Our college moves instrument cases between buildings whose entrances have a single step, and two people now carry each case over it.
We want a battery-electric, step-climbing platform trolley that one person can work.

1. It carries one strapped-down case of up to 50 kg, with a footprint of up to 350 x 220 mm and a height of up to 300 mm.
2. It goes up and down a single step of up to 160 mm, loaded or empty, with no loose ramp to lay. Some risers are polished and some are open, so it must not need grip on them.
3. It passes doorways of 900 mm clear width and is no longer than 1,500 mm.
4. Without its case it weighs 50 kg at most, since two people lift it into a van.
5. It travels at 0.2 m/s or more on the level, more slowly on a step, and turns on the spot.
6. The operator walks beside it with a control on a cable. A second set of controls sits on the trolley. Only one set works at a time, but a stop button at either always stops everything.
7. If power fails or a stop is pressed, trolley and load stay where they are.
8. One charge covers ten steps, with 20 m of floor for each. It charges from our 12 V, 2 A chargers, which have 5.5 x 2.1 mm plugs.
9. It is used indoors, on dry, hard floors.
10. We need five a year. Material and bought parts should stay below 3,000 euros for each trolley.
11. Our own metal workshop builds it: two people, one of whom welds. There is no money for moulds or casting patterns.

## Design

**What a 160 mm step asks for**

With its case the trolley weighs up to about 95 kg. It has to lift one axle by 160 mm, put it on the step, and then bring up the other. The riser may give no grip, which rules out simply driving large wheels at it. Even a 600 mm wheel would need a push of tan(acos(140/300)) = 1.9 times its own load, and no floor gives that.

**A deck that lifts the wheels**

I put a low deck in front of a leaning mast, on four 200 mm wheels, and let a screw raise the deck by 300 mm. With a heavy case aboard, the mass centre lies ahead of the forward axle. The nose therefore stays on the floor while the deck "rises", and the trolley tips. At 295 mm of lift, where the top switch trips, it stands at 33.1 degrees, and the rear wheels are 305 x sin 33.1° = 167 mm up. Stopping at 280 mm would leave 161 mm, which the loaded deck's sag could use up. It backs over the edge, then the deck comes down.

Two arms under the nose now swing down and carry the front while it follows. Their pivot is 98 mm high and their wheels have a radius of 50 mm, so the drop needed is 98 - 50 + 160 = 208 mm. A 240 mm arm at 60 degrees gives 207.8 mm, with nothing left for play and flexing, so the arms are 250 mm long and drop 216.5 mm. For the same drop, an arm stopping at 30 degrees would have to be 433 mm long. That would bring the trolley to 1,511 mm, which is too long, and triple the lever of the wheel's load at the end of the swing.

The 900 mm doorway leaves room for the deck to come down between the wheels. Its top is then at 187.5 mm, below the tops of the tyres.

**Climbing empty**

Below roughly 30 kg of load, the mass centre stays behind the forward axle and the lift alone doesn't tip the trolley. Empty, I estimate 76 mm behind, or 45 x 76 = 3,400 kg mm to make up. Moving the 3.6 kg battery 200 mm forward gives only 720. A powered foot means a fifth drive.

Instead, a fixed 6 mm plate at the tail carries a polyethylene sole rising at 35 degrees, from 31 to 180 mm above the floor. Backing up, the trolley rides this sole over the step's edge. The operator raises the deck a little, backs until the nose is down, and repeats. I estimate a floor friction of 0.16 for the full step and 0.28 for the worst low one, about 45 mm.

**Drive and turning**

Four hub motors would double the number of travel motors to buy. One gearmotor a side, chained to both wheels, also steers by skidding. Each gives 8 N m at 50 rpm. Through 12 to 24 teeth at 95% that is 15.2 N m and 25 rpm, or 0.26 m/s. Turning on the spot with 50 kg should take 11 to 14.5 N m.

Two idlers lift the chain into an arch, so the step's edge passes about 7 mm below its case. If the two forward wheels carry all 95 kg, the one on the case's side takes about 590 N. Its 20 mm C45 axle then sees 590 N x 41 mm / 785 mm³ = 31 MPa in bending at its outer bearing.

**Lift and carriage**

Deck, arms and case hang about 70 kg on a Tr16 x 4 screw. I rate the lift at 1,300 N, which takes 2.4 N m at 35% efficiency; the worm motor gives 4 N m at 100 rpm, so the deck rises at 6.7 mm/s. The thread's slope is 4 / (π x 14) = 0.09; at 35%, below the 50% from which a screw runs back, it holds by friction, and the worm holds too. A rope winch would need a brake.

The load hangs about 450 mm ahead of the guide, which makes 310 N m. Over rollers 156 mm apart and two abreast, each takes about 1 kN. The loaded carriage tilts slightly, so the bronze nut floats on a spherical washer, and shoulder screws keep it from turning.

**Arms**

One 4,000 N actuator turns both arms through a common shaft, which saves a second one. Its 42 mm levers give 168 N m in mid-swing and 4,000 x 0.042 x cos 36° = 136 N m at the ends. With 3,000 N it would be 102, too little for the estimated 104. At 5 mm/s it does 20 W of work, much as a 3,000 N one does at 7 mm/s, and draws the same 6 A. The 72 degree swing uses 49.4 of its 50 mm stroke. A steel frame ties the actuator's rear pin to the shaft, so the deck's welds don't carry the thrust.

The actuator's 10 mm pins are of C45. The one at the levers sees up to 2,000 N x 10.5 mm / 98 mm³ = 214 MPa in bending; C45 yields at 340, stainless 303 at about 190. All 168 N m on one arm would load its 6 mm spring pin with 8.4 kN on each side of the shaft, where it holds 13.

**Made from stock, without moulds**

The 50 kg limit calls for aluminium; the same tubes in steel would weigh nearly three times as much. Chassis, mast and deck are 6061-T6 box tube, sawn and drilled, with laser-cut plates, TIG-welded in three jigs. Screws never crush a hollow tube: they have a sleeve, or clamp only one wall.

The control and relay boxes are folded from 5052, which bends without cracking. The chain cases are flat sheets of the same alloy, with a bent rim. Axles, housings, studs and acetal rollers are turned. The chain hoods and the white switch box are printed in PETG, since five sets a year can't pay for a mould. Wheels, castors, motors, actuator, screw, chains and bearings are bought.

**Power, cables and stops**

A sealed 12 V, 12 Ah lead-acid battery hangs under the deck. It is the cheap choice, and two screws let it down. With each drive at its rated current, one step and 20 m of floor take about 0.5 Ah.

A relay box behind the mast holds the drivers. Two stop relays in series are each cut by a different contact of either button. A key gives control to one box or to neither. The hand cable and the deck's loop meet at a saddle on the mast foot, clear of the wheels. The lift motor's lead runs inside the left rail.

**Putting it together**

Axle units, cases, sprockets and motors go on the welded chassis, and the chains are closed while they lie open. The mast is bolted on, then the deck is offered up and its rear rollers are set to the rails. The lift screw is wound down through its nut, and its motor follows. Boxes, wheels and cables come last. Later, a lid held by four screws and a hood held by two come off to lay each chain bare.

**Check against the brief**

- **Case, 50 kg:** missed so far. The free deck measures 434 x 257 mm, so the footprint is met, and nothing above it limits the height, but I estimate 100 MPa beside the carriage's welds, where 6061 keeps 115. A raised load asks for at most 115 / 1.5 = 77 MPa. Which of the carriage's plates and tubes to thicken, and by how much, has to be worked out; this adds mass. Its strength is then to be tested.
- **Step, 160 mm, up and down:** to be tested, on polished and open risers too; the wheels drive only on floor and tread. The arms reach 250 x sin 60° - 48 = 168.5 mm before play and flexing, and the lift holds the rear wheels 167 mm up, less what the loaded deck's sag takes; that has to be worked out with the thicker carriage and stay below 6.6 mm. The arms have 136 N m for an estimated 104.
- **Doorway:** met, about 810 mm over the deck's cable loop and 740 mm over the wheels.
- **Length:** met, 1,328 mm with the arms level.
- **Mass:** to be weighed. A tally of the parts gives about 45 kg, to which the thicker carriage will add.
- **Speed:** met, 0.26 m/s at the motors' rated speed, and 0.05 m/s with the deck raised.
- **Turning on the spot:** to be tested; the margin is small.
- **Controls and stops:** the key and the two relays provide them; to be tested with the controller's firmware, which is still to be written.
- **Holding still:** spring brakes on the drives and self-locking lift and arms provide it; to be tested under load.
- **Ten steps a charge:** to be tested; about 5 of 12 Ah.
- **Charger:** the plug is met, with a 5.5 x 2.1 mm socket. Whether your chargers suit lead-acid, and their polarity, I still have to ask.
- **Dry indoor use:** met; the mechanism is open.
- **Five a year without moulds:** no moulds is met, since we cut, fold, turn, weld or print what we make. The workshop's hours for five are still to be worked out.
- **3,000 euros:** not costed; quotes have to be added up before release. Two drive motors, one actuator, the lead-acid battery and sawn stock serve it.

Some weak spots stay open. The boxes push the case to one side, so the raised deck swings sideways; of 13 mm beside it, I expect about 4 to remain at the tightest place, and less than 2 if a narrow, heavy case stands near the deck's edge. I must work this out again with the thicker carriage, and narrow the deck if it can touch. Level, with the deck up and loaded, the trolley would tip at about 0.6 m/s², so the controller ramps at 0.15. A stop skips that ramp, but from 0.05 m/s it can raise the mass centre by only 0.05² / (2 x 9.81) m = 0.13 mm; tipping takes 300 x (0.6 / 9.81)² / 2 = 0.56 mm even if it lies just 300 mm high. A push of 95 x 0.6 = 57 N at the height of the mass centre tips it too, and higher up less is enough. So switches on the castors and arm wheels must end the deck's rise, but never its way down, soon after the nose leaves the floor. This need is missed so far: where they sit and how soon they trip has to be worked out. The carriage passes the top bar without a guard, which would stand in its way; the lift moves only while its switch is held. The bar therefore sits 45 mm higher than the stroke needs, since the mast wheels would otherwise pass it by 3 mm. At 300 mm of lift 28 mm remain beside them, the tightest place; a finger needs 25. Should the top switch fail, the deck can run on to its buffers at 345 mm, and only 3 mm are left. A second top switch, independent of the first, must therefore stop it by 304 mm, where 25 remain.

The model that follows has neither the thicker carriage nor the switches against tipping and overrun, and I won't release it before they are in.

design.py (build123d, millimetres) builds the pieces and their assembly, and ends with product, the parts list, where each made piece names the folder of its shop programs. Its other words: bodies: what moves as one, the first standing still; joins: how the copies of a body hold; joints: a tree, each at 0 in the pose drawn; stops: copies that meet at the end of a range; loops: pins that close a linkage; couples: gears, screws, belts and cables; rolls: how it runs on the floor; springs: their two ends; cables: drawn only; order: each copy with the way it comes from, and how far; show: about six seconds of the product at work; along: threaded on before the wire is fixed; beside: lies by the product; carries: the load of its use; yearly: how many are made in a year; spec: the ratings, loads, sizes and flows of such a product; drives: what moves each axis; tools: tool points with their payload; unit: two parts of one bought reducer or screw. Part 1 of 4:

FILE: design.py
"""Electric step-climbing platform trolley. x points to the rear, -y is the trolley's left, the origin lies under the forward axle."""

from math import acos, asin, atan2, ceil, cos, degrees, dist, hypot, pi, radians, sin, tan

from build123d import *


UP, DOWN = (Align.CENTER, Align.CENTER, Align.MIN), (Align.CENTER, Align.CENTER, Align.MAX)
SIDES = (-1, 1)  # left, right

# ---- stock: aluminium tubes as width, height, wall
MAST_TUBE, DECK_TUBE, LIGHT_TUBE, CHASSIS_TUBE = (40, 25, 2), (25, 50, 2), (25, 25, 2), (30, 30, 2)
TRACK_TUBE, BEAM_TUBE, POST_TUBE, BAR_TUBE, TUBE_R = (40, 25, 3), (50, 30, 2), (50, 30, 3), (25, 25, 3), 1
PLATE, DECK_T, SHEET, THIN = 6, 2.5, 2, 1.5
CLEAR = {3: 3.4, 4: 4.5, 5: 5.5, 6: 6.6, 8: 9, 10: 11}
TAP_DRILL = {3: 2.5, 4: 3.3, 5: 4.2, 6: 5, 8: 6.8, 10: 8.5}
# Tapped holes as the depth of the thread and of the drill
END_THREAD, THRUST_THREAD, STUD_THREAD, POST_THREADS = (16, 22), (13, 18), (16, 19), ((18, 23), (21, 27))
PILOT, SMALL_PILOT, VENT = 3.4, 2.3, 4  # for tapping screws of 4.2 and 2.9; vents of welded hollows
ACCESS, BOLT_SLEEVE, FOOT_SLEEVE = 12, (12, 1.5), (14, 1.5)  # no screw clamps across a hollow tube: its head passes one wall, or it has a sleeve
CLINCH_NUT, RIVET_NUT = (5.4, 7.9), (7, 8.5, 0.5, 11)  # M4: shank, body; M5: shank, flange, its thickness, length
PLASTIC_PRESS, BUSH_PRESS = 0.08, 0.04  # the interference of a bearing in acetal, and of a bush in metal

# ---- bearings as bore, outside, width, and the shoulder of the inner ring
B3200, B6000, B6001, B6004 = (10, 30, 14, 15.5), (10, 26, 8, 15), (12, 28, 8, 17), (20, 42, 12, 27)

# ---- chassis; sizes that end in _W are distances from the centre plane
CHAIN_P, CHAIN_ROLLER, CHAIN_INNER, CHAIN_OUTER, CHAIN_HIGH, TOOTH_T = 9.525, 6.35, 5.8, 10.8, 8.2, 5.3  # ISO 606 06B
MOTOR_TEETH, IDLER_TEETH, AXLE_TEETH, CHAIN_LINKS, SPROCKET_L, SPROCKET_HUB = 12, 12, 24, 114, 20, 40
WHEEL_D, WHEEL_T, DISC_D, WHEEL_W, WHEELBASE = 200, 50, 172, 320, 305
AXLE_Z, AXLE_D, AXLE_SHOULDER, KEY, KEY_SEAT, KEY_RISE, LONG_KEY, SHORT_KEY = WHEEL_D / 2, 20, 25, 6, 3.5, 2.8, 32, 16  # DIN 6885 keys
AXLE_SEAT, AXLE_SLIP = AXLE_D + 0.01, AXLE_D - 0.02  # k6 under the bearings, g6 under wheel and sprockets
DISC_WEB, DISC_RIM, DISC_HUB, DISC_RECESS, RECESS_DEEP, STEEL_HUB = 6, 6, 44, 34, 10, 32  # the disc is dished inside
SIDE_W = 308  # inner face of the side plates, outer face of the mast
HOUSING_L, HOUSING_D, HOUSING_FLANGE, FLANGE_T, HOUSING_PCD, SPIGOT_L, LIP_D, LIP_T = 54, 46, 68, 10, 58, 5, 38, 3
BARREL_D, BEARING_GAP, SPACER_D, SPACER_L, CLIP_T, CLIP_GROOVE, END_WASHER = 50, 22, 26, 10, 1.75, 44.5, (9, 28, 3)  # DIN 472 42 x 1.75
OUTER_BEARING_W = SIDE_W + SPIGOT_L - LIP_T - B6004[2]
INNER_BEARING_W = OUTER_BEARING_W - BEARING_GAP - B6004[2]
SPROCKET_W, AXLE_END_W = INNER_BEARING_W - SPACER_L - SPROCKET_L, WHEEL_W + WHEEL_T - RECESS_DEEP - 1
CASE_STANDOFF, CASE_POST, RIM_WIDE = (7.1, 30), (20, 5), 28  # the chain runs 14 mm from wall and lid; its joining link stands out 10
CHAIN_W, CASE_IN = SPROCKET_W + TOOTH_T / 2, CASE_STANDOFF[1] - THIN
CASE_W, LID_W, MOTOR_W = CHAIN_W + CASE_IN / 2, CHAIN_W - CASE_IN / 2, CHAIN_W - CASE_IN / 2 - PLATE
MOTOR_AT, MOTOR_D, MOTOR_FLANGE, MOTOR_SCREWS, MOTOR_PILOT, MOTOR_SHAFT = (272, 250), 60, (66, 66, 6), (54, 54), 44, 12
GEARHEAD_L, CAN_L, BRAKE_L = 80, 65, 50
IDLER_X, IDLER_Z, TENSIONER_Z, TENSION_SLOT = 72, 98, 155, (226, 250)  # two idlers lift the chain into the arch; the slot of the third takes up two links
CASE_R, ARCH, ARCH_Z, CASE_SCREW = 46, (80, 112), 106, (58, 65)  # the edge of a 160 mm step comes to x = 117, z = 98.5
PLATE_Z, GUARD_WALL, GUARD_FOOT, GUARD_KNEE, GUARD_HEAD, GUARD_SCREW = 142, 2, 73, -72, (29, 24), (-45, 54)  # the hood's sizes run up from the motor's axis, and across
FRONT_TUBE, FRONT_TUBE_AT = (20, 40, 2), (-59, 95)  # on edge, so that the battery passes it as the loaded deck sags toward the mast
TRAY_TUBE_X, TRAY_TUBE_Z = 390, 160
TRAY_Z = TRAY_TUBE_Z + CHASSIS_TUBE[1] / 2
RAMP_SLOPE, RAMP_L, RAMP_LEAVES, RAMP_LAP = 35, 260, 55, 20  # the step ramp leaves the rear tyres' outline so many degrees behind their foot, and begins so far inside it
RAMP_DEEP, RAMP_STRUT, RAMP_INSET, RAMP_FORK, FORK_PLAY = 22, 14, 8, 20, 0.2  # its plate ends short of the shoe, and forks round the tray tube
SHOE, SHOE_SLOT, SHOE_BOLT_H, SHOE_BOLT_PITCH, SHOE_WASHER = (16, 24, 5), PLATE + 0.4, 14, 160, (5.3, 10, 1)  # a wear strip for 6 mm bar, as width, height and sole

# ---- mast; u runs square to it toward the rear, s along it
LEAN, MAST_X, STROKE, OVERRUN = 18, 198, 300, 45  # the buffers lie so far past the stroke, which leaves a finger's room under the top bar
LOW_S, TOP_S, INNER_Y = 240, 815, 100  # undersides of the two bars; middle of the inner rails
RAIL_S, BAR_TOP_S, OUTER_Y = LOW_S + MAST_TUBE[1], TOP_S + MAST_TUBE[1], SIDE_W - MAST_TUBE[1] / 2
TRACK_W = INNER_Y + TRACK_TUBE[1] / 2
FOOT_LEAN, FOOT_BOLT, FOOT_L, STAY_BOLT_S, BOSS_D, BOSS_T = 26, 180, 205, 295, 56, 8
GRIP_S, GRIP_PITCH, GRIP_OUT, DUCT_S, DUCT_D = 695, 94, 48, (345, 720), 12
SWITCH_S, SWITCH, SWITCH_PITCH = (312, 515, 686), (28, 24, 10), 18
SWITCH_LEAD, SWITCH_EARLY, SWITCH_SET = 10, 5, 3  # a reed trips so far ahead of its magnet, and so far before the stroke's end; it is set in slots
SADDLE_AT, SADDLE_PITCH, SADDLE_RISE = 79, 42, 10.5  # holds tether and deck loop on the left foot, clear of the wheels
SCREW_D, SCREW_LEAD, SCREW_CLEAR = 16, 4, 20  # Tr16x4
THRUST_D, THRUST_H, THRUST_FLOOR, THRUST_BOLT_Y, THRUST_GROOVE, THRUST_CLIP_T = 72, 24, 4, 27, 31.4, 1.2  # DIN 472 30 x 1.2
LIFT_SCREWS, THRUST_WASHER, DRIVE_END = (52, 30), (10, 16, 1.2), 8  # the motor's screws stand clear of the top bar
WORM_U, WORM_S, LIFT_CAN_D, LIFT_HEAD_Y, LIFT_CAN_L, LIFT_CAP_L = 30, 18, 56, 48, 78, 88
BLOCK, BLOCK_R, BLOCK_PITCH, BLOCK_LIP = (36, 64, 12), 8, 46, 2
NUT_S, NUT_PLATE_T, NUT_D, NUT_FLANGE, NUT_PCD, COVER_SEAT, COVER_SEAT_L = 400, 8, 26, (48, 10), 38, (45, 2), 20
NUT_L, NUT_HOLE, SHOULDER, SHOULDER_THREAD = 40, 6, (5, 20), (4, 8)  # the nut floats on four shoulder screws, which keep it from turning
BALL_WASHER, BALL_R, BALL_SEAT, BALL_MOUTH, BALL_OUT, BALL_STACK = (17, 5.3), 22, (19, 6.2), 26, 30, 9.1  # DIN 6319 C and D for M16, each as bore and height; greased, they let the nut tilt

# ---- deck and carriage
DECK_GAP = 13  # a load on one side swings the raised deck sideways; it must still come down between the side plates, and past the bearing housings onto its buffers
DECK_W, DECK_FRONT, DECK_REAR, DECK_Z = SIDE_W - DECK_GAP, -465, 130, 185  # DECK_Z: top of the frame
RAIL_Y, CROSS_L, DECK_TOP = DECK_W - DECK_TUBE[0] / 2, 2 * (DECK_W - DECK_TUBE[0]), DECK_Z + DECK_T
SHEET_FRONT, CASTOR_X, LIGHT_X, ANCHOR_X, REAR_X = -334, -384, (-321.5, -88.5), -212.5, DECK_REAR - BEAM_TUBE[0] / 2
STRIP, WIDE_STRIP, STRIP_X = (30, 5), (40, 5), (-450, -319)
SHEET_SCREW_X, SHEET_SCREW_Y, REAR_SCREW_Y = (-265, -145, -25, 95), (-180, 0, 180), (-90, 90)
BEAM_L, POST_Y, POST_LEAN, BAR_L, BAR_U, GUSSET = 460, 207.5, 8, 456, -116.5, (35, 45, 3)
BAR_HOLE, EYE_DOWN, EYE = (64, 10), 84, (20, 36, 8.5)  # the eyes are DIN 582 M8: inside, outside, thread
LOAD_AT = (-130, 171)  # on the free deck, beside the boxes
REEL_AT, REEL, LASHING_D = (143, 165), (50, 52, 3), 12  # the strap's reel, as width, drum and base, and the bar for its hook
CHEEK_W, ROLLER_S, ROLLER_D, ROLLER_FLANGE, ROLLER_PLAY = 128, (290, 446), 40, (50, 5), 0.2
ROLLER_U, ROLLER_TREAD, ROLLER_LIP = (TRACK_TUBE[0] + ROLLER_D) / 2 + ROLLER_PLAY, TRACK_TUBE[1] + 0.5, (23, 4.5)
ROLLER_W = TRACK_W + 0.5 - ROLLER_TREAD  # inner face of the rollers
STUD_D, STUD_STEP, STUD_HOLE, STUD_GROOVE, STUD_CLIP_T = 20, (16, 2.5), 8.2, 11.5, 1  # DIN 471 12 x 1
STUD_CLIP_Z = CHEEK_W - ROLLER_W - ROLLER_LIP[1]
SPINE_U, CHEEK_TOP, SKID_END = (-62, -26), 458, (122, 322)
BELLY_U, TOE_LAND, HEEL_TIP = -72, 3, 7  # a cheek is deepest at its lower rollers; its foot stands on the post beam, and its heel is welded to the beam's rear wall
MAST_WHEEL = (71, 456)
MAGNETS, MAGNET = ((-8, SWITCH_S[0] + SWITCH_LEAD - SWITCH_EARLY), (-8, SWITCH_S[2] - SWITCH_LEAD + SWITCH_EARLY - STROKE)), (10, 5)
SMALL_D, SMALL_T, SMALL_HUB_D, SMALL_GAP, SMALL_LIP, SMALL_EYE = 100, 25, 84, 6, 5.5, 17
SMALL_BUSH_L = SMALL_GAP + SMALL_T - SMALL_LIP + 1
CASTOR_Y, CASTOR_H, CASTOR_D, CASTOR_T, CASTOR_TRAIL, CASTOR_POST_D = 120, 100, 75, 25, 28, 30
CASTOR_POST_L = DECK_Z - MAST_TUBE[1] - CASTOR_H

# ---- front arms
PIVOT, ARM_L, ARM_H, ARM_T, ARM_RISE, ARM_SWING, ARM_W = (-445, 98), 250, 40, 10, 12, 72, 82
SHAFT_D, SHAFT_PLAY, SHAFT_CHAMFER, CROSS_PIN = 20, 0.04, 1.5, (6, 40)  # ISO 8752 pins
BUSH_D, BUSH_L, BUSH_FLANGE, END_PLAY = 24, 10, (28, 2), 0.5
LEVER_Y, LEVER_GAP, LEVER_R, ACTUATOR_L, PIN_D, FORK = 171, 21, 42, 175, 10, 20  # a lever, and a lug, lie each side of the actuator
LEVER_OUT, FRAME_H = LEVER_GAP / 2 + ARM_T, 28
PIN_HEAD, PIN_GROOVE, PIN_CLIP_Z, PIN_END = (14, 3), (8, 1.05), 2 * LEVER_OUT + 0.5, 4  # DIN 6799 8
BUSHES = [(END_PLAY - ARM_W, 1), (ARM_W - END_PLAY, -1), (LEVER_Y + LEVER_OUT + PIN_END, 1)]  # the flange's face, and the way the body points
HANGER_Y = [y + k * (BUSH_FLANGE[1] + PLATE / 2) for y, k in BUSHES]
SHAFT_Y, ARM_ANGLE, LEVER_ANGLE = (-ARM_W - ARM_T - 2, BUSHES[2][0] + BUSH_L + 2), 180 - ARM_RISE, 90 - ARM_SWING / 2
PINNED = [*[(k * (ARM_W + ARM_T / 2), ARM_ANGLE) for k in SIDES], *[(LEVER_Y + k * (LEVER_GAP + ARM_T) / 2, LEVER_ANGLE) for k in SIDES]]  # the arms, then the levers

# ---- boxes and electrics
STATION, RELAY_BOX, TAB_H, TAB_SCREW_Z, SEAM, RELIEF = (250, 150, 100), (130, 176, 54), 24, 14, 0.3, (5, 2)
STATION_AT, STATION_TURN, STATION_SCREWS = (2, -184), -35, (120, 70)
HAND_AT, HAND_TURN, HAND_TILT = (548, -498, 976), -42, 10
TOGGLE_X, TOGGLE_D, GAUGE, GAUGE_AT, PANEL_D = (-90, -48, 48, 90), 12, (80, 9), (-45, -52), 22.5
CORDS = ((-2.5, 13), (6.5, 4))  # place in the grommet and diameter of the thick cable and the pale lead
CABLE_HOLE, CABLE_HOLE_D, CLAMP_HOLE, BACK_HOLE = (-60, 48), 22.5, (-25, 48), (-60, 62)
TERMINAL_AT, TERMINAL_WAYS, TERMINAL_STEP, TERMINAL_PITCH, CLINCH_HOLE = (30, -18), 20, 6.5, 146, 4.2
WHITE, WHITE_AT, WHITE_LID, WHITE_WALL, WHITE_R, WHITE_SCREWS, WHITE_BOSSES = (190, 125, 62), (-190, -25), 12, 3, 7, (130, 70), (172, 107)
STOP_AT, KEY_AT, MASTER_AT, WHITE_DUCT, KEY_D = (-38, 35), (-12, 0), (-50, -42), (35, 38), 19
BREAKER_Y, FUSE_Y, JACK_Y, SOCKET_Z, JACK_D, STOP_GUARD = -22, 3, 28, 38, 8, (56, 36, 1.5)  # in the white box's rear wall; round the hand box's stop button
DECK_DUCTS = [(WHITE_AT[0] + WHITE_DUCT[0], WHITE_AT[1] + WHITE_DUCT[1]), (30, -38)]
PLUG_Y, LEAD_Y, LEAD_DROP = -115, 30, 8  # the actuator's plug, and the clip of its lead
RELAY_AT, RELAY_SCREWS = (TRAY_TUBE_X, -88), [(0, k * 55) for k in SIDES]
PAD, PAD_GAP, TRAY_LIP, STRAP_WIDE, STRAP_EAR = (60, 50, 20), 15, 16, 60, 9.5  # the foam is squeezed 25%
BATTERY, BATTERY_AT = (98, 151, 95), ((ANCHOR_X + LIGHT_X[1]) / 2, -70)  # under the deck, so that its weight helps to tip the trolley
BATTERY_Z, BAY_SPAN = DECK_Z - PAD_GAP - BATTERY[2], LIGHT_X[1] - ANCHOR_X
TRAY, STRAP_Z = (BATTERY[0] - 2 * SHEET, BATTERY[1] + 1 + 2 * SHEET), BATTERY_Z - 2 * SHEET
STRAP_LEGS = [DECK_Z - section[1] - RIVET_NUT[2] - STRAP_Z for section in (DECK_TUBE, LIGHT_TUBE)]
BOARD, BOARD_R, BOARD_SCREWS, STANDOFF = (116, 146, 2), 3, (106, 136), 10
CHANNEL_X, MOTOR_PLUG_Y, CONTROL_PLUG_Y, SUPPLY_PLUG, LIMIT_PLUG = (-44, -17, 10, 37), 22, (-55, -66), (36, 64), (38, -55)
GLAND_Z, BIG_GLANDS, LEFT_GLANDS, RIGHT_GLANDS = 35, (-42, -8), (21, 45), (-40, -14)


def polar(r, angle, about=(0, 0)):
    return about[0] + r * cos(radians(angle)), about[1] + r * sin(radians(angle))


def grid(a, b):
    return [(i * a / 2, j * b / 2) for i in SIDES for j in SIDES]


def circle_of(d, count, start=45):
    return [polar(d / 2, start + k * 360 / count) for k in range(count)]


def from_mast(u, s):
    """x and z of a place on the mast."""
    return polar(s, 90 - LEAN, polar(u, -LEAN, (MAST_X, AXLE_Z)))


def to_mast(x, z):
    a, dx, dz = radians(LEAN), x - MAST_X, z - AXLE_Z
    return dx * cos(a) - dz * sin(a), dx * sin(a) + dz * cos(a)


def from_ramp(along, above):
    """x and z of a place on the step ramp, from the heel of its sole."""
    return polar(above, RAMP_SLOPE + 90, polar(along - RAMP_LAP, RAMP_SLOPE, polar(WHEEL_D / 2, RAMP_LEAVES - 90, (WHEELBASE, AXLE_Z))))


def pitch_r(teeth):
    return CHAIN_P / 2 / sin(pi / teeth)


def chain_run(tensioner_x):
    """The chain's way, clockwise as seen from the left: each sprocket as its centre, teeth, sense (-1 outside the loop),
    the heading at which the chain comes on, the angle that it wraps, and the length of the strand that follows."""
    wheels = [((0, AXLE_Z), AXLE_TEETH, 1), ((tensioner_x, TENSIONER_Z), IDLER_TEETH, -1), (MOTOR_AT, MOTOR_TEETH, 1), ((WHEELBASE, AXLE_Z), AXLE_TEETH, 1),
              ((WHEELBASE - IDLER_X, IDLER_Z), IDLER_TEETH, -1), ((IDLER_X, IDLER_Z), IDLER_TEETH, -1)]
    strands = []
    for (a, m, j), (b, n, k) in zip(wheels, wheels[1:] + wheels[:1]):
        slant = asin((j * pitch_r(m) - k * pitch_r(n)) / dist(a, b))
        strands.append((degrees(atan2(b[1] - a[1], b[0] - a[0]) - slant), dist(a, b) * cos(slant)))
    return [(*wheel, on, wheel[2] * (on - off) % 360, long) for wheel, (on, _), (off, long) in zip(wheels, strands[-1:] + strands, strands)]


def taut_run():
    """The tensioner is drawn back along its slot until the chain is taut."""
    x = TENSION_SLOT[0]
    for _ in range(12):
        x += CHAIN_LINKS * CHAIN_P - sum(wrap * teeth / 360 * CHAIN_P + long for _, teeth, _, _, wrap, long in chain_run(x))
    return chain_run(x)


def chain_pins():
    """The places of the chain's pins, and for each sprocket the angle of a gap between its teeth."""
    pins, gaps, links = [], [], 0
    for centre, teeth, sense, on, wrap, long in CHAIN_RUN:
        r, leaves = sense * pitch_r(teeth), links + wrap * teeth / 360
        angles = [on - sense * (k - links) * 360 / teeth + 90 for k in range(ceil(links), ceil(leaves))]
        off, links = on - sense * wrap, leaves + long / CHAIN_P
        pins += [polar(r, a, centre) for a in angles] + [polar((k - leaves) * CHAIN_P, off, polar(r, off + 90, centre)) for k in range(ceil(leaves), ceil(links))]
        gaps.append(angles[0] % (360 / teeth))
    return pins[:CHAIN_LINKS], gaps


CHAIN_RUN = taut_run()
CHAIN_PINS, (FRONT_GAP, TENSIONER_GAP, MOTOR_GAP, REAR_GAP, *IDLER_GAPS) = chain_pins()
TENSIONER_AT, IDLERS_AT = CHAIN_RUN[1][0], [wheel[0] for wheel in CHAIN_RUN[4:]]
FOOT_AT = polar(FOOT_BOLT, -90 - FOOT_LEAN, from_mast(0, LOW_S))
POST_TOP = from_mast(BAR_U, NUT_S + NUT_PLATE_T)
POST_L = (POST_TOP[1] - DECK_Z) / cos(radians(POST_LEAN))
ARM_WHEEL = polar(ARM_L, ARM_ANGLE, PIVOT)
LEVER_PIN = polar(LEVER_R, LEVER_ANGLE, PIVOT)
ANCHOR_PIN = (LEVER_PIN[0] + ACTUATOR_L, LEVER_PIN[1])


# ================================================================ features
def level(z):
    return Plane.XY.offset(z)


def holes(face, places, d, depth):
    """Holes that go into the piece from a face."""
    with Locations(face), Locations(*places):
        Cylinder(d / 2, depth, align=DOWN, mode=Mode.SUBTRACT)


def blind_holes(face, places, d, depth, drilled):
    """Tapped holes: the thread's depth, then the tap drill's."""
    holes(face, places, d, depth)
    holes(face, places, TAP_DRILL[d], drilled)


def round_stock(d, z0, z1, mode=Mode.ADD, at=(0, 0)):
    with Locations((*at, z0)):
        Cylinder(d / 2, z1 - z0, align=UP, mode=mode)


def block(x0, x1, y0, y1, z0, z1, mode=Mode.ADD):
    with Locations(((x0 + x1) / 2, (y0 + y1) / 2, z0)):
        Box(x1 - x0, y1 - y0, z1 - z0, align=UP, mode=mode)


def outline(corners, plane=Plane.XY):
    """A sketch through corners (x, y) or (x, y, radius)."""
    with BuildSketch(plane) as sketch:
        Polygon(*[c[:2] for c in corners], align=None)
        for c in corners:
            if len(c) > 2:
                fillet(sketch.vertices().sort_by_distance((*c[:2], 0))[0], c[2])
    return sketch.sketch


def turn(half_section):
    """Revolves a half section of (diameter, z) about Z."""
    revolve(outline([(d / 2, z) for d, z in half_section], Plane.XZ), Axis.Z)


def hexagon(across_flats, z=0):
    with BuildSketch(level(z)) as sketch:
        RegularPolygon(across_flats / 2, 6, major_radius=False)
    return sketch.sketch


def inset(sketch, by):
    return Face(sketch.face().outer_wire().offset_2d(-by))


def rounded(a, b, r, plane=Plane.XY, at=(0, 0)):
    with BuildSketch(plane) as sketch:
        with Locations(at):
            RectangleRounded(a, b, r)
    return sketch.sketch


def tube(section, x0, x1):
    """A length of box tube along X."""
    w, h, wall = section
    with BuildSketch(Plane.YZ.offset(x0)) as sketch:
        RectangleRounded(w, h, TUBE_R)
        Rectangle(w - 2 * wall, h - 2 * wall, mode=Mode.SUBTRACT)
    extrude(sketch.sketch, x1 - x0)


def top_holes(section, places, d, through=False):
    holes(level(section[1] / 2), places, d, section[1] if through else section[2] + 1)


def bottom_holes(section, places, d):
    holes(Plane((0, 0, -section[1] / 2), (1, 0, 0), (0, 0, -1)), places, d, section[2] + 1)


def flank(section, side=1):
    return Plane((0, side * section[0] / 2, 0), (1, 0, 0), (0, side, 0))


def round_tube(section, long):
    return ring(section[0] - 2 * section[1], section[0], long)


def keyway(bore, z0, z1):
    """DIN 6885 keyway in a hub, toward +X."""
    block(0, bore / 2 + KEY_RISE, -KEY / 2, KEY / 2, z0, z1, Mode.SUBTRACT)


def pinned_bore():
    """The bore of an arm or lever, and the hole across it for the pin."""
    round_stock(SHAFT_D, 0, ARM_T, Mode.SUBTRACT)
    holes(Plane((0, CROSS_PIN[1], ARM_T / 2), z_dir=(0, 1, 0)), [(0, 0)], CROSS_PIN[0], 2 * CROSS_PIN[1])


def channel(plane, wide, high, t, long, way=1):
    """A U of sheet, bent at a radius of one thickness: its back lies on the plane's x axis, its legs point the given way."""
    half, top = wide / 2, way * high
    section = outline([(-half, top), (-half, 0, 2 * t), (half, 0, 2 * t), (half, top), (half - t, top), (half - t, way * t, t), (t - half, way * t, t), (t - half, top)], plane)
    return extrude(section, long / 2, both=True)


# ================================================================ chassis
def make_side_plate():
    front, rear, stay = (0, AXLE_Z), (WHEELBASE, AXLE_Z), from_mast(0, STAY_BOLT_S)
    with BuildPart() as p:
        extrude(outline([(-84, 58, 25), (78, 58, 25), (125, 118, 25), (200, 118, 25), (235, 58, 30), (345, 58, 35), (390, 142, 20), (464, 142, 4), (478, 182, 4),
                         (302, 182, 20), (312, 402, 20), (266, 402, 20), (258, 202, 15), (150, 202, 20), (100, 148, 30), (-84, 148, 25)]), PLATE)
        for axle in front, rear:
            holes(level(PLATE), [axle], HOUSING_D + 0.3, PLATE)
            holes(level(PLATE), [(axle[0] + x, axle[1] + z) for x, z in circle_of(HOUSING_PCD, 4)], CLEAR[5], PLATE)
        holes(level(PLATE), [FOOT_AT], CLEAR[10], PLATE)
        holes(level(PLATE), [stay, *IDLERS_AT], CLEAR[8], PLATE)
    return p.part


def make_front_tube():
    with BuildPart() as p:
        tube(FRONT_TUBE, -SIDE_W, SIDE_W)
        bottom_holes(FRONT_TUBE, [(0, 0)], VENT)
    return p.part


def make_tray_tube():
    with BuildPart() as p:
        tube(CHASSIS_TUBE, -SIDE_W, SIDE_W)
        top_holes(CHASSIS_TUBE, [(RELAY_AT[1] + y, x) for x, y in RELAY_SCREWS], PILOT)
    return p.part


def shoe_bolts():
    return [((RAMP_L + k * SHOE_BOLT_PITCH) / 2, SHOE_BOLT_H) for k in SIDES]


def make_step_ramp():  # rides up the step's edge as the trolley backs, and lifts the rear axle
    low, high, end = SHOE[2], SHOE[2] + RAMP_DEEP, RAMP_L - RAMP_INSET
    front, rear = (TRAY_TUBE_X + k * (CHASSIS_TUBE[0] + FORK_PLAY) / 2 for k in SIDES)
    (x, z), under, slope = from_ramp(RAMP_INSET, high), TRAY_Z - CHASSIS_TUBE[1], tan(radians(RAMP_SLOPE))
    top, lintel = under + RAMP_FORK, under - RAMP_STRUT
    with BuildPart() as p:
        extrude(outline([(*from_ramp(RAMP_INSET, low), 3), (*from_ramp(end, low), 3), (*from_ramp(end, high), 10), (x + (top - z) / slope, top, 30),
                         (rear, top), (rear, under), (front, under), (front, top), (x, top, 5), (x, z, 10)]), PLATE)
        extrude(outline([(x + RAMP_STRUT, z + RAMP_STRUT * slope, 5), (x + (lintel - z) / slope, lintel, 5), (x + RAMP_STRUT, lintel, 5)]), PLATE, mode=Mode.SUBTRACT)
        holes(level(PLATE), [from_ramp(*bolt) for bolt in shoe_bolts()], CLEAR[5], PLATE)
    return p.part


def make_ramp_shoe():  # from the heel along x, its sole on z = 0; the ramp's edge bears on the floor of its slot
    wide, high, sole = SHOE
    with BuildPart() as p:
        with BuildSketch(Plane.YZ):
            Rectangle(wide, high, align=UP[1:])
            with Locations((0, sole)):
                Rectangle(SHOE_SLOT, high, align=UP[1:], mode=Mode.SUBTRACT)
        extrude(amount=RAMP_L)
        holes(Plane.XZ.offset(wide / 2), shoe_bolts(), CLEAR[5], wide)
    return p.part


def make_motor_plate():
    (x, z), front, rear = MOTOR_AT, TRAY_TUBE_X - CHASSIS_TUBE[0] / 2, TRAY_TUBE_X + CHASSIS_TUBE[0] / 2
    with BuildPart() as p:
        extrude(outline([(x - 37, z + 37, 10), (x - GUARD_FOOT, z + GUARD_KNEE + 4, 20), (x - GUARD_FOOT, PLATE_Z), (front, PLATE_Z), (front, TRAY_Z), (rear, TRAY_Z), (rear, TRAY_Z + 12, 8),
                         (x + 66, TRAY_Z + 18, 20), (x + 37, z + 37, 10)]), PLATE)
        with BuildSketch(), Locations((sum(TENSION_SLOT) / 2, TENSIONER_Z)):
            SlotCenterToCenter(TENSION_SLOT[1] - TENSION_SLOT[0], CLEAR[8])
        extrude(amount=PLATE, mode=Mode.SUBTRACT)
        holes(level(PLATE), [MOTOR_AT], MOTOR_PILOT + 0.3, PLATE)
        holes(level(PLATE), [(x + a, z + b) for a, b in grid(*MOTOR_SCREWS)], 5, PLATE)
        holes(level(PLATE), [(x + side, z + up) for up, side in guard_screws()], CLEAR[4], PLATE)
    return p.part


def guard_screws():
    return [(GUARD_SCREW[0], k * GUARD_SCREW[1]) for k in SIDES]


def both_sides(half, plane=Plane.XY):
    return outline([*[(x, -y, *r) for x, y, *r in half], *reversed(half)], plane)


def make_chain_hood():  # over the motor's sprocket and the tensioner, against the motor plate
    t, deep, foot = GUARD_WALL, CASE_STANDOFF[1], AXLE_Z + CASE_R + 0.5 - MOTOR_AT[1]
    flank_and_head = [(GUARD_KNEE, GUARD_FOOT, 20), (*GUARD_HEAD, 14)]
    with BuildPart() as p:
        extrude(both_sides([(foot, GUARD_FOOT), *flank_and_head]), deep)
        extrude(inset(both_sides([(foot - 2 * t, GUARD_FOOT), *flank_and_head], level(t)), t), deep, dir=(0, 0, 1), mode=Mode.SUBTRACT)
        for place in guard_screws():
            round_stock(11, 0, deep, at=place)
        holes(level(deep), guard_screws(), 5, 11)  # heat-set inserts
    return p.part


def case_corners():
    """The chain case's outline, anticlockwise from the upper front corner; its arch clears the step's edge."""
    low, top, (foot, crown) = AXLE_Z - CASE_R, AXLE_Z + CASE_R, ARCH
    return [(-CASE_R, top, 8), (-CASE_R, low, 45), (foot, low, 25), (crown, ARCH_Z, 10), (WHEELBASE - crown, ARCH_Z, 10), (WHEELBASE - foot, low, 25), (WHEELBASE + CASE_R, low, 8), (WHEELBASE + CASE_R, top)]


def case_screws():
    corner = CASE_R - 9
    return [(-corner, AXLE_Z + corner), CASE_SCREW, (WHEELBASE - CASE_SCREW[0], CASE_SCREW[1]), (WHEELBASE + corner, AXLE_Z - corner)]


PLATE_NOTCH = (MOTOR_AT[0] - GUARD_FOOT - 0.5, PLATE_Z - 0.5)  # lid and rim end at the motor plate


def clear_motor_plate():
    block(PLATE_NOTCH[0], TRAY_TUBE_X, PLATE_NOTCH[1], TRAY_Z, 0, CASE_IN, Mode.SUBTRACT)


def make_chain_case():  # the outer wall, clamped between the posts and the idlers
    with BuildPart() as p:
        extrude(outline(case_corners()), THIN)
        holes(level(THIN), [(0, AXLE_Z), (WHEELBASE, AXLE_Z)], SPROCKET_HUB + 4, THIN)
        holes(level(THIN), IDLERS_AT, CLEAR[8], THIN)
        holes(level(THIN), case_screws(), CASE_STANDOFF[0], THIN)
    return p.part


def make_chain_lid():  # comes off with its rim, and lays the chain bare
    with BuildPart() as p:
        extrude(outline(case_corners()), THIN)
        clear_motor_plate()
        holes(level(THIN), case_screws(), CLEAR[4], THIN)
    return p.part


def make_chain_rim():
    with BuildPart() as p:
        extrude(outline(case_corners()), RIM_WIDE)
        extrude(inset(outline(case_corners()), THIN), RIM_WIDE, dir=(0, 0, 1), mode=Mode.SUBTRACT)
        clear_motor_plate()
    return p.part


def make_case_post():
    return round_tube(CASE_POST, SIDE_W - CASE_W - THIN)


def make_bearing_housing():  # z = 0 lies on the side plate
    bore, end, seat = B6004[1], SPIGOT_L - HOUSING_L, SPIGOT_L - LIP_T
    clip = INNER_BEARING_W - SIDE_W
    with BuildPart() as p:
        turn([(LIP_D, SPIGOT_L), (HOUSING_D - 1, SPIGOT_L), (HOUSING_D, SPIGOT_L - 0.5), (HOUSING_D, 0), (HOUSING_FLANGE, 0), (HOUSING_FLANGE, -FLANGE_T), (BARREL_D, -FLANGE_T), (BARREL_D, end + 0.5), (BARREL_D - 1, end),
              (bore + 1, end), (bore, end + 0.5), (bore, clip - CLIP_T - 0.1), (CLIP_GROOVE, clip - CLIP_T - 0.1), (CLIP_GROOVE, clip), (bore, clip), (bore, seat), (LIP_D, seat)])
        holes(level(0), circle_of(HOUSING_PCD, 4), 5, FLANGE_T)
    return p.part


AXLE_KEYS = [(SPROCKET_W + (SPROCKET_L + 1) / 2, SHORT_KEY), ((WHEEL_W + AXLE_END_W) / 2, LONG_KEY)]  # middle and length


def make_axle():  # z is the distance from the trolley's centre plane
    inner, a, b = SPROCKET_W + 1, INNER_BEARING_W + B6004[2], OUTER_BEARING_W
    with BuildPart() as p:
        turn([(0, inner), (AXLE_SLIP - 2, inner), (AXLE_SLIP, inner + 1), (AXLE_SLIP, INNER_BEARING_W), (AXLE_SEAT, INNER_BEARING_W), (AXLE_SEAT, a), (AXLE_SHOULDER, a), (AXLE_SHOULDER, b),
              (AXLE_SEAT, b), (AXLE_SEAT, b + B6004[2]), (AXLE_SLIP, b + B6004[2]), (AXLE_SLIP, AXLE_END_W - 1), (AXLE_SLIP - 2, AXLE_END_W), (0, AXLE_END_W)])
        blind_holes(level(AXLE_END_W), [(0, 0)], 8, *END_THREAD)
        blind_holes(Plane((0, 0, inner), z_dir=(0, 0, -1)), [(0, 0)], 8, *END_THREAD)
        with BuildSketch(Plane((0, AXLE_D / 2 - KEY_SEAT, 0), (0, 0, 1), (0, 1, 0))):
            for middle, long in AXLE_KEYS:
                with Locations((middle, 0)):
                    SlotOverall(long, KEY)
        extrude(amount=KEY, mode=Mode.SUBTRACT)
    return p.part


def make_axle_spacer():
    with BuildPart() as p:
        turn([(AXLE_D + 1.1, 0), (SPACER_D, 0), (SPACER_D, SPACER_L), (AXLE_D + 1.1, SPACER_L), (AXLE_D + 0.1, SPACER_L - 0.5), (AXLE_D + 0.1, 0.5)])
    return p.part


# ================================================================ mast
def outer_rail():  # x is s, z points outward
    grips = [(GRIP_S + k * GRIP_PITCH / 2, 0) for k in SIDES]
    tube(MAST_TUBE, RAIL_S, TOP_S)
    top_holes(MAST_TUBE, [(STAY_BOLT_S, 0)], CLEAR[8])
    top_holes(MAST_TUBE, grips, CLEAR[6])
    bottom_holes(MAST_TUBE, grips, ACCESS)
    bottom_holes(MAST_TUBE, [(STAY_BOLT_S, 0)], BOLT_SLEEVE[0] + 0.5)


def make_left_rail():
    with BuildPart() as p:
        outer_rail()
        holes(flank(MAST_TUBE, -1), [(s, 0) for s in DUCT_S], DUCT_D, MAST_TUBE[2] + 1)  # the rail is a cable duct
    return p.part


def make_right_rail():
    with BuildPart() as p:
        outer_rail()
    return p.part


def make_stay_sleeve():
    return round_tube(BOLT_SLEEVE, MAST_TUBE[1] - MAST_TUBE[2])


def make_foot_sleeve():  # a little short, so that the knob grips the foot
    return round_tube(FOOT_SLEEVE, MAST_TUBE[1] - 0.2)


def make_inner_rail():  # x is s
    with BuildPart() as p:
        tube(TRACK_TUBE, RAIL_S, TOP_S)
        top_holes(TRACK_TUBE, [(s, k * SWITCH_PITCH / 2) for s in SWITCH_S for k in SIDES], SMALL_PILOT)
    return p.part


def make_lower_bar():
    with BuildPart() as p:
        tube(MAST_TUBE, -SIDE_W, SIDE_W)
        top_holes(MAST_TUBE, [(0, 0)], SCREW_CLEAR, through=True)
        top_holes(MAST_TUBE, [(k * BLOCK_PITCH / 2, 0) for k in SIDES], ACCESS)
        bottom_holes(MAST_TUBE, [(k * BLOCK_PITCH / 2, 0) for k in SIDES], CLEAR[5])
    return p.part


def make_top_bar():
    with BuildPart() as p:
        tube(MAST_TUBE, -SIDE_W, SIDE_W)
        top_holes(MAST_TUBE, [(0, 0)], SCREW_CLEAR, through=True)
        top_holes(MAST_TUBE, [(k * THRUST_BOLT_Y, 0) for k in SIDES], CLEAR[6])
        bottom_holes(MAST_TUBE, [(k * THRUST_BOLT_Y, 0) for k in SIDES], ACCESS)
    return p.part


def make_mast_foot():  # from the lower bar down along x
    with BuildPart() as p:
        tube(MAST_TUBE, -10, FOOT_L)
        split(bisect_by=Plane((0, 0, 0), z_dir=(*polar(1, LEAN - FOOT_LEAN), 0)))
        top_holes(MAST_TUBE, [(FOOT_BOLT, 0)], FOOT_SLEEVE[0] + 0.25, through=True)
        holes(flank(MAST_TUBE), [(SADDLE_AT, 0)], PILOT, MAST_TUBE[2] + 1)
    return p.part


def make_foot_boss():
    with BuildPart() as p:
        turn([(CLEAR[10], 0), (BOSS_D, 0), (BOSS_D, BOSS_T - 4), (BOSS_D - 14, BOSS_T), (CLEAR[10], BOSS_T)])
    return p.part


def make_thrust_housing():  # z = 0 lies on the top bar
    bore, clip, under = B3200[1], THRUST_FLOOR + B3200[2], Plane((0, 0, 0), (1, 0, 0), (0, 0, -1))
    with BuildPart() as p:
        turn([(SCREW_D + 1, -2), (SCREW_CLEAR - 0.2, -2), (SCREW_CLEAR - 0.2, 0), (THRUST_D, 0), (THRUST_D, THRUST_H - 1), (THRUST_D - 2, THRUST_H), (bore + 1, THRUST_H), (bore, THRUST_H - 0.5),
              (bore, clip + THRUST_CLIP_T + 0.1), (THRUST_GROOVE, clip + THRUST_CLIP_T + 0.1), (THRUST_GROOVE, clip), (bore, clip), (bore, THRUST_FLOOR), (bore - 5, THRUST_FLOOR), (bore - 5, THRUST_FLOOR - 1.5), (SCREW_D + 1, THRUST_FLOOR - 1.5)])
        holes(under, grid(*LIFT_SCREWS), CLEAR[5], THRUST_H)
        blind_holes(under, [(0, k * THRUST_BOLT_Y) for k in SIDES], 6, *THRUST_THREAD)
    return p.part


def make_foot_block():  # z = 0 lies under the lower bar
    with BuildPart() as p:
        extrude(rounded(*BLOCK[:2], BLOCK_R), -BLOCK[2])
        round_stock(B6000[1], BLOCK_LIP - BLOCK[2], 0, Mode.SUBTRACT)
        holes(level(0), [(0, 0)], B6000[1] - 4, BLOCK[2])
        holes(level(0), [(0, k * BLOCK_PITCH / 2) for k in SIDES], 5, BLOCK[2])
    return p.part


# ================================================================ deck and carriage
def make_deck_rail():
    with BuildPart() as p:
        tube(DECK_TUBE, DECK_FRONT, DECK_REAR)
        top_holes(DECK_TUBE, [(x, 0) for x in (*STRIP_X, *SHEET_SCREW_X)], PILOT)
    return p.part


def make_deck_beam():
    with BuildPart() as p:
        tube(DECK_TUBE, -CROSS_L / 2, CROSS_L / 2)
        top_holes(DECK_TUBE, [(y, 0) for y in SHEET_SCREW_Y], PILOT)
        bottom_holes(DECK_TUBE, [(BATTERY_AT[1], 0)], RIVET_NUT[0])
    return p.part


def make_rear_beam():  # lies flat, 9 mm above the chain cases
    with BuildPart() as p:
        tube(BEAM_TUBE, -CROSS_L / 2, CROSS_L / 2)
        top_holes(BEAM_TUBE, [(y, 0) for y in REAR_SCREW_Y], PILOT)
    return p.part


def make_deck_rib():
    with BuildPart() as p:
        tube(LIGHT_TUBE, -CROSS_L / 2, CROSS_L / 2)
        top_holes(LIGHT_TUBE, [(y, 0) for y in SHEET_SCREW_Y], PILOT)
        bottom_holes(LIGHT_TUBE, [(BATTERY_AT[1], 0)], RIVET_NUT[0])
    return p.part


def make_castor_beam():
    with BuildPart() as p:
        tube(TRACK_TUBE, -CROSS_L / 2, CROSS_L / 2)
        top_holes(TRACK_TUBE, [(k * CASTOR_Y, 0) for k in SIDES], BOLT_SLEEVE[0] + 0.5)
        bottom_holes(TRACK_TUBE, [(k * CASTOR_Y, 0) for k in SIDES], CLEAR[8])
    return p.part


def make_beam_sleeve():
    return round_tube(BOLT_SLEEVE, TRACK_TUBE[1] - TRACK_TUBE[2])


def make_post_beam():
    reel = REEL_AT[1], REEL_AT[0] - DECK_REAR - POST_TUBE[0] / 2
    with BuildPart() as p:
        tube(POST_TUBE, -BEAM_L / 2, BEAM_L / 2)
        top_holes(POST_TUBE, [(reel[0], -reel[1])], BOLT_SLEEVE[0] + 0.5)
        bottom_holes(POST_TUBE, [reel], CLEAR[8])
    return p.part


def make_reel_sleeve():
    return round_tube(BOLT_SLEEVE, POST_TUBE[1] - POST_TUBE[2])


def make_lashing_bar():  # bridges the gap behind the castor beam
    with BuildPart() as p:
        round_stock(LASHING_D, 0, SHEET_FRONT - CASTOR_X - TRACK_TUBE[0] / 2)
    return p.part


def make_post():  # from the deck up along x
    with BuildPart() as p:
        tube(LIGHT_TUBE, -10, POST_L + 10)
        split(bisect_by=Plane((0, 0, 0), z_dir=(*polar(1, POST_LEAN), 0)))
        split(bisect_by=Plane((POST_L, 0, 0), z_dir=(*polar(-1, POST_LEAN - LEAN), 0)))
        top_holes(LIGHT_TUBE, [(POST_L - EYE_DOWN, 0)], BOLT_SLEEVE[0] + 0.5)
        bottom_holes(LIGHT_TUBE, [(POST_L - EYE_DOWN, 0)], CLEAR[8])
    return p.part


def make_carriage_bar():
    with BuildPart() as p:
        tube(BAR_TUBE, -BAR_L / 2, BAR_L / 2)
        holes(flank(BAR_TUBE), [(BAR_HOLE[0], 0)], BAR_HOLE[1], BAR_TUBE[2] + 1)
    return p.part


def make_gusset():  # x along the carriage bar, y down the post
    with BuildPart() as p:
        extrude(outline([(0, 0), (GUSSET[0], 0), (GUSSET[0], 6), (6, GUSSET[1]), (0, GUSSET[1])]), GUSSET[2])
    return p.part


def make_cheek():  # x is u, y is s
    (front, back), (wu, ws), (eu, es), low = SPINE_U, MAST_WHEEL, SKID_END, ROLLER_S[0] - 17
    ear, rear, under = MAGNETS[1][1], DECK_REAR + POST_TUBE[0], DECK_Z - POST_TUBE[1]
    foot = [to_mast(DECK_REAR + TOE_LAND, DECK_Z), to_mast(rear, DECK_Z), to_mast(rear, under), to_mast(rear + HEEL_TIP, under)]
    with BuildPart() as p:
        extrude(outline([*foot, (back, low, 10), (56, low, 14), (56, low + 34, 14), (30, low + 46, 8), (68, 392, 5),
                         (eu - 12, es - 14, 10), (eu + 14, es - 4, 10), (wu + 13, ws + 15, 12), (wu - 14, ws + 15, 12), (wu - 32, CHEEK_TOP, 12), (front, CHEEK_TOP, 16),
                         (front, 385, 100), (BELLY_U, ROLLER_S[0], 200), (front - 2, 135, 100)]), PLATE)
        extrude(outline([(back, 338, 3), (-2, 338, 3), (50, 424, 3), (3, 424, 10), (3, ear - 12, 8), (back, ear - 12, 3)]), PLATE, mode=Mode.SUBTRACT)
        holes(level(PLATE), [MAST_WHEEL, *[(-ROLLER_U, s) for s in ROLLER_S]], STUD_HOLE, PLATE)
        holes(level(PLATE), [(ROLLER_U, s) for s in ROLLER_S], CLEAR[8], PLATE)  # the rear rollers are set to the rail
        holes(level(PLATE), MAGNETS, MAGNET[0] + 0.2, PLATE)
    return p.part

def make_nut_plate():  # x is u; its two wings reach the carriage bar
    front, back, tongue = BAR_U - 4, SPINE_U[1], 45
    with BuildPart() as p:
        extrude(outline([(front, -70), (SPINE_U[0], -CHEEK_W), (back, -CHEEK_W), (back, -tongue - 15, 15), (28, -tongue + 15, 15), (28, tongue - 15, 15), (back, tongue + 15, 15), (back, CHEEK_W), (SPINE_U[0], CHEEK_W), (front, 70)]), NUT_PLATE_T)
        holes(level(NUT_PLATE_T), [(0, 0)], SCREW_CLEAR, NUT_PLATE_T)
        holes(level(NUT_PLATE_T), circle_of(NUT_PCD, 4), SHOULDER_THREAD[0], NUT_PLATE_T)
        extrude(rounded(76, 112, 12, at=(-100, 0)), NUT_PLATE_T, mode=Mode.SUBTRACT)
    return p.part


def make_cover_seat():  # centres the foot of the screw's cover
    return round_tube(COVER_SEAT, COVER_SEAT_L)


def make_roller():
    (flange, thick), (lip, floor), tread, bore = ROLLER_FLANGE, ROLLER_LIP, ROLLER_TREAD, B6001[1] - PLASTIC_PRESS
    with BuildPart() as p:
        turn([(lip, 0), (ROLLER_D - 1, 0), (ROLLER_D, 0.5), (ROLLER_D, tread), (flange, tread), (flange, tread + thick), (bore + 1, tread + thick), (bore, tread + thick - 0.5), (bore, floor), (lip, floor)])
    return p.part


def make_roller_stud():  # z = 0 lies on the cheek
    d, clip = B6001[0], STUD_CLIP_Z
    step = clip - 2 * B6001[2]
    collar, land, end = step - STUD_STEP[1], clip + STUD_CLIP_T + 0.1, clip + 3.5
    with BuildPart() as p:
        turn([(0, 0), (STUD_D, 0), (STUD_D, collar - 0.5), (STUD_D - 1, collar), (STUD_STEP[0], collar), (STUD_STEP[0], step), (d, step),
              (d, clip), (STUD_GROOVE, clip), (STUD_GROOVE, land), (d, land), (d, end - 0.5), (d - 1, end), (0, end)])
        blind_holes(Plane((0, 0, 0), z_dir=(0, 0, -1)), [(0, 0)], 8, *STUD_THREAD)
    return p.part


def make_castor_post():
    d, long = CASTOR_POST_D, CASTOR_POST_L
    with BuildPart() as p:
        turn([(0, 0), (d - 1, 0), (d, 0.5), (d, long - 0.5), (d - 1, long), (0, long)])
        blind_holes(level(long), [(0, 0)], 8, *POST_THREADS[0])
        blind_holes(Plane((0, 0, 0), z_dir=(0, 0, -1)), [(0, 0)], 10, *POST_THREADS[1])
    return p.part


def station_screws():
    return [polar(hypot(x, y), degrees(atan2(y, x)) + STATION_TURN, STATION_AT) for x, y in grid(*STATION_SCREWS)]


def sheet_screws():
    """On the rails, and on the beams wherever no box stands."""
    on_beams = [*[(ANCHOR_X, y) for y in SHEET_SCREW_Y[::2]], *[(LIGHT_X[1], y) for y in SHEET_SCREW_Y[1:]], *[(REAR_X, y) for y in REAR_SCREW_Y]]
    return [(x, k * RAIL_Y) for x in SHEET_SCREW_X for k in SIDES] + on_beams


def make_deck_sheet():
    with BuildPart() as p:
        extrude(rounded(DECK_REAR - SHEET_FRONT, 2 * DECK_W, 3, at=((DECK_REAR + SHEET_FRONT) / 2, 0)), DECK_T)
        holes(level(DECK_T), sheet_screws() + [(STRIP_X[1], k * RAIL_Y) for k in SIDES], CLEAR[4], DECK_T)
        holes(level(DECK_T), station_screws() + [(WHITE_AT[0] + x, WHITE_AT[1] + y) for x, y in grid(*WHITE_SCREWS)], PILOT, DECK_T)
        holes(level(DECK_T), DECK_DUCTS, PANEL_D, DECK_T)
    return p.part


def strip(section, places, d):
    with BuildPart() as p:
        Box(2 * DECK_W, *section, align=UP)
        holes(level(section[1]), [(k * places, 0) for k in SIDES], d, section[1])
    return p.part


def make_deck_strip():
    return strip(STRIP, RAIL_Y, CLEAR[4])


def make_castor_strip():
    return strip(WIDE_STRIP, CASTOR_Y, CLEAR[8])


# ================================================================ front arms
def make_hanger():
    (x, z), face, under = PIVOT, CASTOR_X - MAST_TUBE[0] / 2, DECK_Z - MAST_TUBE[1]
    with BuildPart() as p:
        extrude(outline([(x - 14, DECK_Z), (x - 24, z - 23, 20), (x + 19, z - 23, 20), (x + 34, under - 22, 20), (CASTOR_X + 10, under - 8), (CASTOR_X + 10, under), (face, under), (face, DECK_Z)]), PLATE)
        holes(level(PLATE), [PIVOT], BUSH_D, PLATE)
        with BuildSketch(), Locations((x + 8, z + 48)):
            SlotOverall(40, 18, rotation=90)
        extrude(amount=PLATE, mode=Mode.SUBTRACT)
    return p.part


def make_lug():  # the slot leaves the actuator's thrust to the frame
    (x, z), face = ANCHOR_PIN, ANCHOR_X - DECK_TUBE[0] / 2
    with BuildPart() as p:
        extrude(outline([(face, DECK_Z - 6), (face - 6, DECK_Z - 6), (x - 13, z + 8, 10), (x - 13, z - 13, 10), (x + 11, z - 13, 10), (face, DECK_Z - DECK_TUBE[1] + 3)]), ARM_T)
        with BuildSketch(), Locations(ANCHOR_PIN):
            SlotCenterToCenter(2, PIN_D + 0.2)
        extrude(amount=ARM_T, mode=Mode.SUBTRACT)
    return p.part


def make_actuator_frame():  # ties the actuator's rear pin to the arm shaft
    (x, z), (ax, az), boss, half = PIVOT, ANCHOR_PIN, 19, FRAME_H / 2
    low, top = z - boss, z - boss + FRAME_H
    with BuildPart() as p:
        extrude(outline([(x - boss, low, 17), (ax + half, low, 25), (ax + half, az + half, 12), (ax - half, az + half, 12), (ax - half, top, 5), (x + 34, top, 20), (x + 12, z + boss, 15), (x - boss, z + boss, 17)]), PLATE)
        holes(level(PLATE), [PIVOT], BUSH_D, PLATE)
        holes(level(PLATE), [ANCHOR_PIN], PIN_D, PLATE)
    return p.part


def make_arm():  # from the shaft along x
    with BuildPart() as p:
        with BuildSketch():
            SlotCenterPoint((ARM_L / 2, 0), (ARM_L, 0), ARM_H)
        extrude(amount=ARM_T)
        pinned_bore()
        holes(level(ARM_T), [(ARM_L, 0)], STUD_HOLE, ARM_T)
    return p.part


def make_lever():  # from the shaft along x
    root, tip = CROSS_PIN[1] / 2, 12
    slant = degrees(acos((root - tip) / LEVER_R))
    with BuildPart() as p:
        with BuildSketch():
            Circle(root)
            with Locations((LEVER_R, 0)):
                Circle(tip)
            Polygon(polar(root, slant), polar(root, -slant), polar(tip, -slant, (LEVER_R, 0)), polar(tip, slant, (LEVER_R, 0)), align=None)
        extrude(amount=ARM_T)
        pinned_bore()
        holes(level(ARM_T), [(LEVER_R, 0)], PIN_D, ARM_T)
    return p.part


def pin_holes():
    """The mouth of each cross hole of the arm shaft, and the way out of it."""
    return [((*polar(SHAFT_D / 2, 90 - angle), y), (*polar(1, 90 - angle), 0)) for y, angle in PINNED]


def make_arm_shaft():  # z is y
    (a, b), d, c = SHAFT_Y, SHAFT_D - SHAFT_PLAY, SHAFT_CHAMFER
    with BuildPart() as p:
        turn([(0, a), (d - 2 * c, a), (d, a + c), (d, b - c), (d - 2 * c, b), (0, b)])
        for mouth, out in pin_holes():
            holes(Plane(mouth, z_dir=out), [(0, 0)], CROSS_PIN[0], SHAFT_D)
    return p.part


def make_clevis_pin():  # z = 0 lies under the head
    (head, high), (groove, wide), d, at = PIN_HEAD, PIN_GROOVE, PIN_D - 0.05, PIN_CLIP_Z
    with BuildPart() as p:
        turn([(0, -high), (head, -high), (head, 0), (d, 0), (d, at), (groove, at), (groove, at + wide), (d, at + wide), (d, at + PIN_END - 0.5), (d - 1, at + PIN_END), (0, at + PIN_END)])
    return p.part


# ================================================================ boxes
def base_length(size):
    return size[0] - 2 * (THIN + SEAM)


def tab_width(size):
    return size[1] - 30


def tab_screws(size):
    return [(k * (tab_width(size) / 2 - 12), TAB_SCREW_Z) for k in SIDES]


def wall_of(size, side):
    """A box base's front (-1) or back (1), with the box's x and z as its own x and y."""
    return Plane((0, min(side * size[1] / 2, side * size[1] / 2 - side * THIN), 0), (1, 0, 0), (0, -1, 0))


def box_base(size):
    """Floor, front and back, and a low tab at each end for the cover's screws."""
    long, tab, high = base_length(size), tab_width(size), size[2] - THIN - SEAM
    channel(Plane.YZ, size[1], high, THIN, long)
    for k in SIDES:
        with Locations((k * long / 2, 0, 0)):
            Box(2 * RELIEF[0], tab + 2 * RELIEF[1], THIN, align=UP, mode=Mode.SUBTRACT)
    channel(Plane.XZ, long, TAB_H, THIN, tab)
    holes(Plane.YZ.offset(long / 2), tab_screws(size), CLINCH_NUT[0], long)


def round_corners(part):
    """The walls' top corners clear the inside of the cover's bends."""
    fillet(part.edges().filter_by(Axis.Y).group_by(Axis.Z)[-1], 2 * THIN)


def box_cover(size):
    channel(Plane((0, 0, size[2]), (1, 0, 0), (0, -1, 0)), size[0], size[2], THIN, size[1], -1)
    holes(Plane.YZ.offset(size[0] / 2), tab_screws(size), CLEAR[4], size[0])


def make_station_base():
    with BuildPart() as p:
        box_base(STATION)
        round_corners(p)
        holes(wall_of(STATION, -1), [CABLE_HOLE], CABLE_HOLE_D, THIN)
        holes(wall_of(STATION, -1), [CLAMP_HOLE], CLEAR[4], THIN)
        holes(wall_of(STATION, 1), [BACK_HOLE], PANEL_D, THIN)
        holes(level(THIN), grid(*STATION_SCREWS), CLEAR[4], THIN)
        holes(level(THIN), [(TERMINAL_AT[0] + k * TERMINAL_PITCH / 2, TERMINAL_AT[1]) for k in SIDES], CLINCH_HOLE, THIN)
    return p.part


def make_station_cover():
    with BuildPart() as p:
        box_cover(STATION)
        holes(level(STATION[2]), [(x, 0) for x in TOGGLE_X], TOGGLE_D + 0.3, THIN)
        extrude(rounded(*GAUGE, 1, level(STATION[2]), GAUGE_AT), -THIN, mode=Mode.SUBTRACT)
    return p.part


def make_relay_base():
    with BuildPart() as p:
        box_base(RELAY_BOX)
        round_corners(p)
        holes(wall_of(RELAY_BOX, -1), [(x, GLAND_Z) for x in BIG_GLANDS], 20.3, THIN)
        holes(wall_of(RELAY_BOX, -1), [(x, GLAND_Z) for x in LEFT_GLANDS], 12.3, THIN)
        holes(wall_of(RELAY_BOX, 1), [(x, GLAND_Z) for x in RIGHT_GLANDS], 12.3, THIN)
        holes(level(THIN), RELAY_SCREWS, CLEAR[4], THIN)
        holes(level(THIN), grid(*BOARD_SCREWS), CLINCH_HOLE, THIN)
    return p.part


def make_relay_cover():
    with BuildPart() as p:
        box_cover(RELAY_BOX)
    return p.part


def make_relay_board():
    with BuildPart() as p:
        extrude(rounded(*BOARD[:2], BOARD_R), BOARD[2])
        holes(level(BOARD[2]), grid(*BOARD_SCREWS), 3.2, BOARD[2])
    return p.part


def make_battery_tray():
    with BuildPart() as p:
        channel(Plane.YZ, TRAY[1], TRAY_LIP, SHEET, TRAY[0])
    return p.part


def make_battery_strap():  # lets the battery down after two screws
    t, (front, rear) = SHEET, STRAP_LEGS
    inside, end = (BAY_SPAN - DECK_TUBE[0]) / 2, BAY_SPAN / 2 + STRAP_EAR
    halves = [[(k * (inside + t), 0, 2 * t), (k * (inside + t), high - t, t), (k * end, high - t), (k * end, high), (k * inside, high, 2 * t), (k * inside, t, t)] for k, high in zip(SIDES, (front, rear))]
    with BuildPart() as p:
        extrude(outline([*reversed(halves[0]), *halves[1]], Plane.XZ), STRAP_WIDE / 2, both=True)
        for k, high in zip(SIDES, STRAP_LEGS):
            holes(level(high), [(k * BAY_SPAN / 2, 0)], CLEAR[5], t)
    return p.part


def make_battery_pad():
    with BuildPart() as p:
        extrude(rounded(*PAD[:2], 5), PAD[2])
    return p.part


def white_shell(high, z):
    """A shell of the white box, with its room from z on and a boss in each corner."""
    extrude(rounded(*WHITE[:2], WHITE_R), high)
    extrude(rounded(WHITE[0] - 2 * WHITE_WALL, WHITE[1] - 2 * WHITE_WALL, WHITE_R - WHITE_WALL, level(z)), high - WHITE_WALL, mode=Mode.SUBTRACT)
    for corner in grid(*WHITE_BOSSES):
        extrude(rounded(14, 14, 5, at=corner), high)
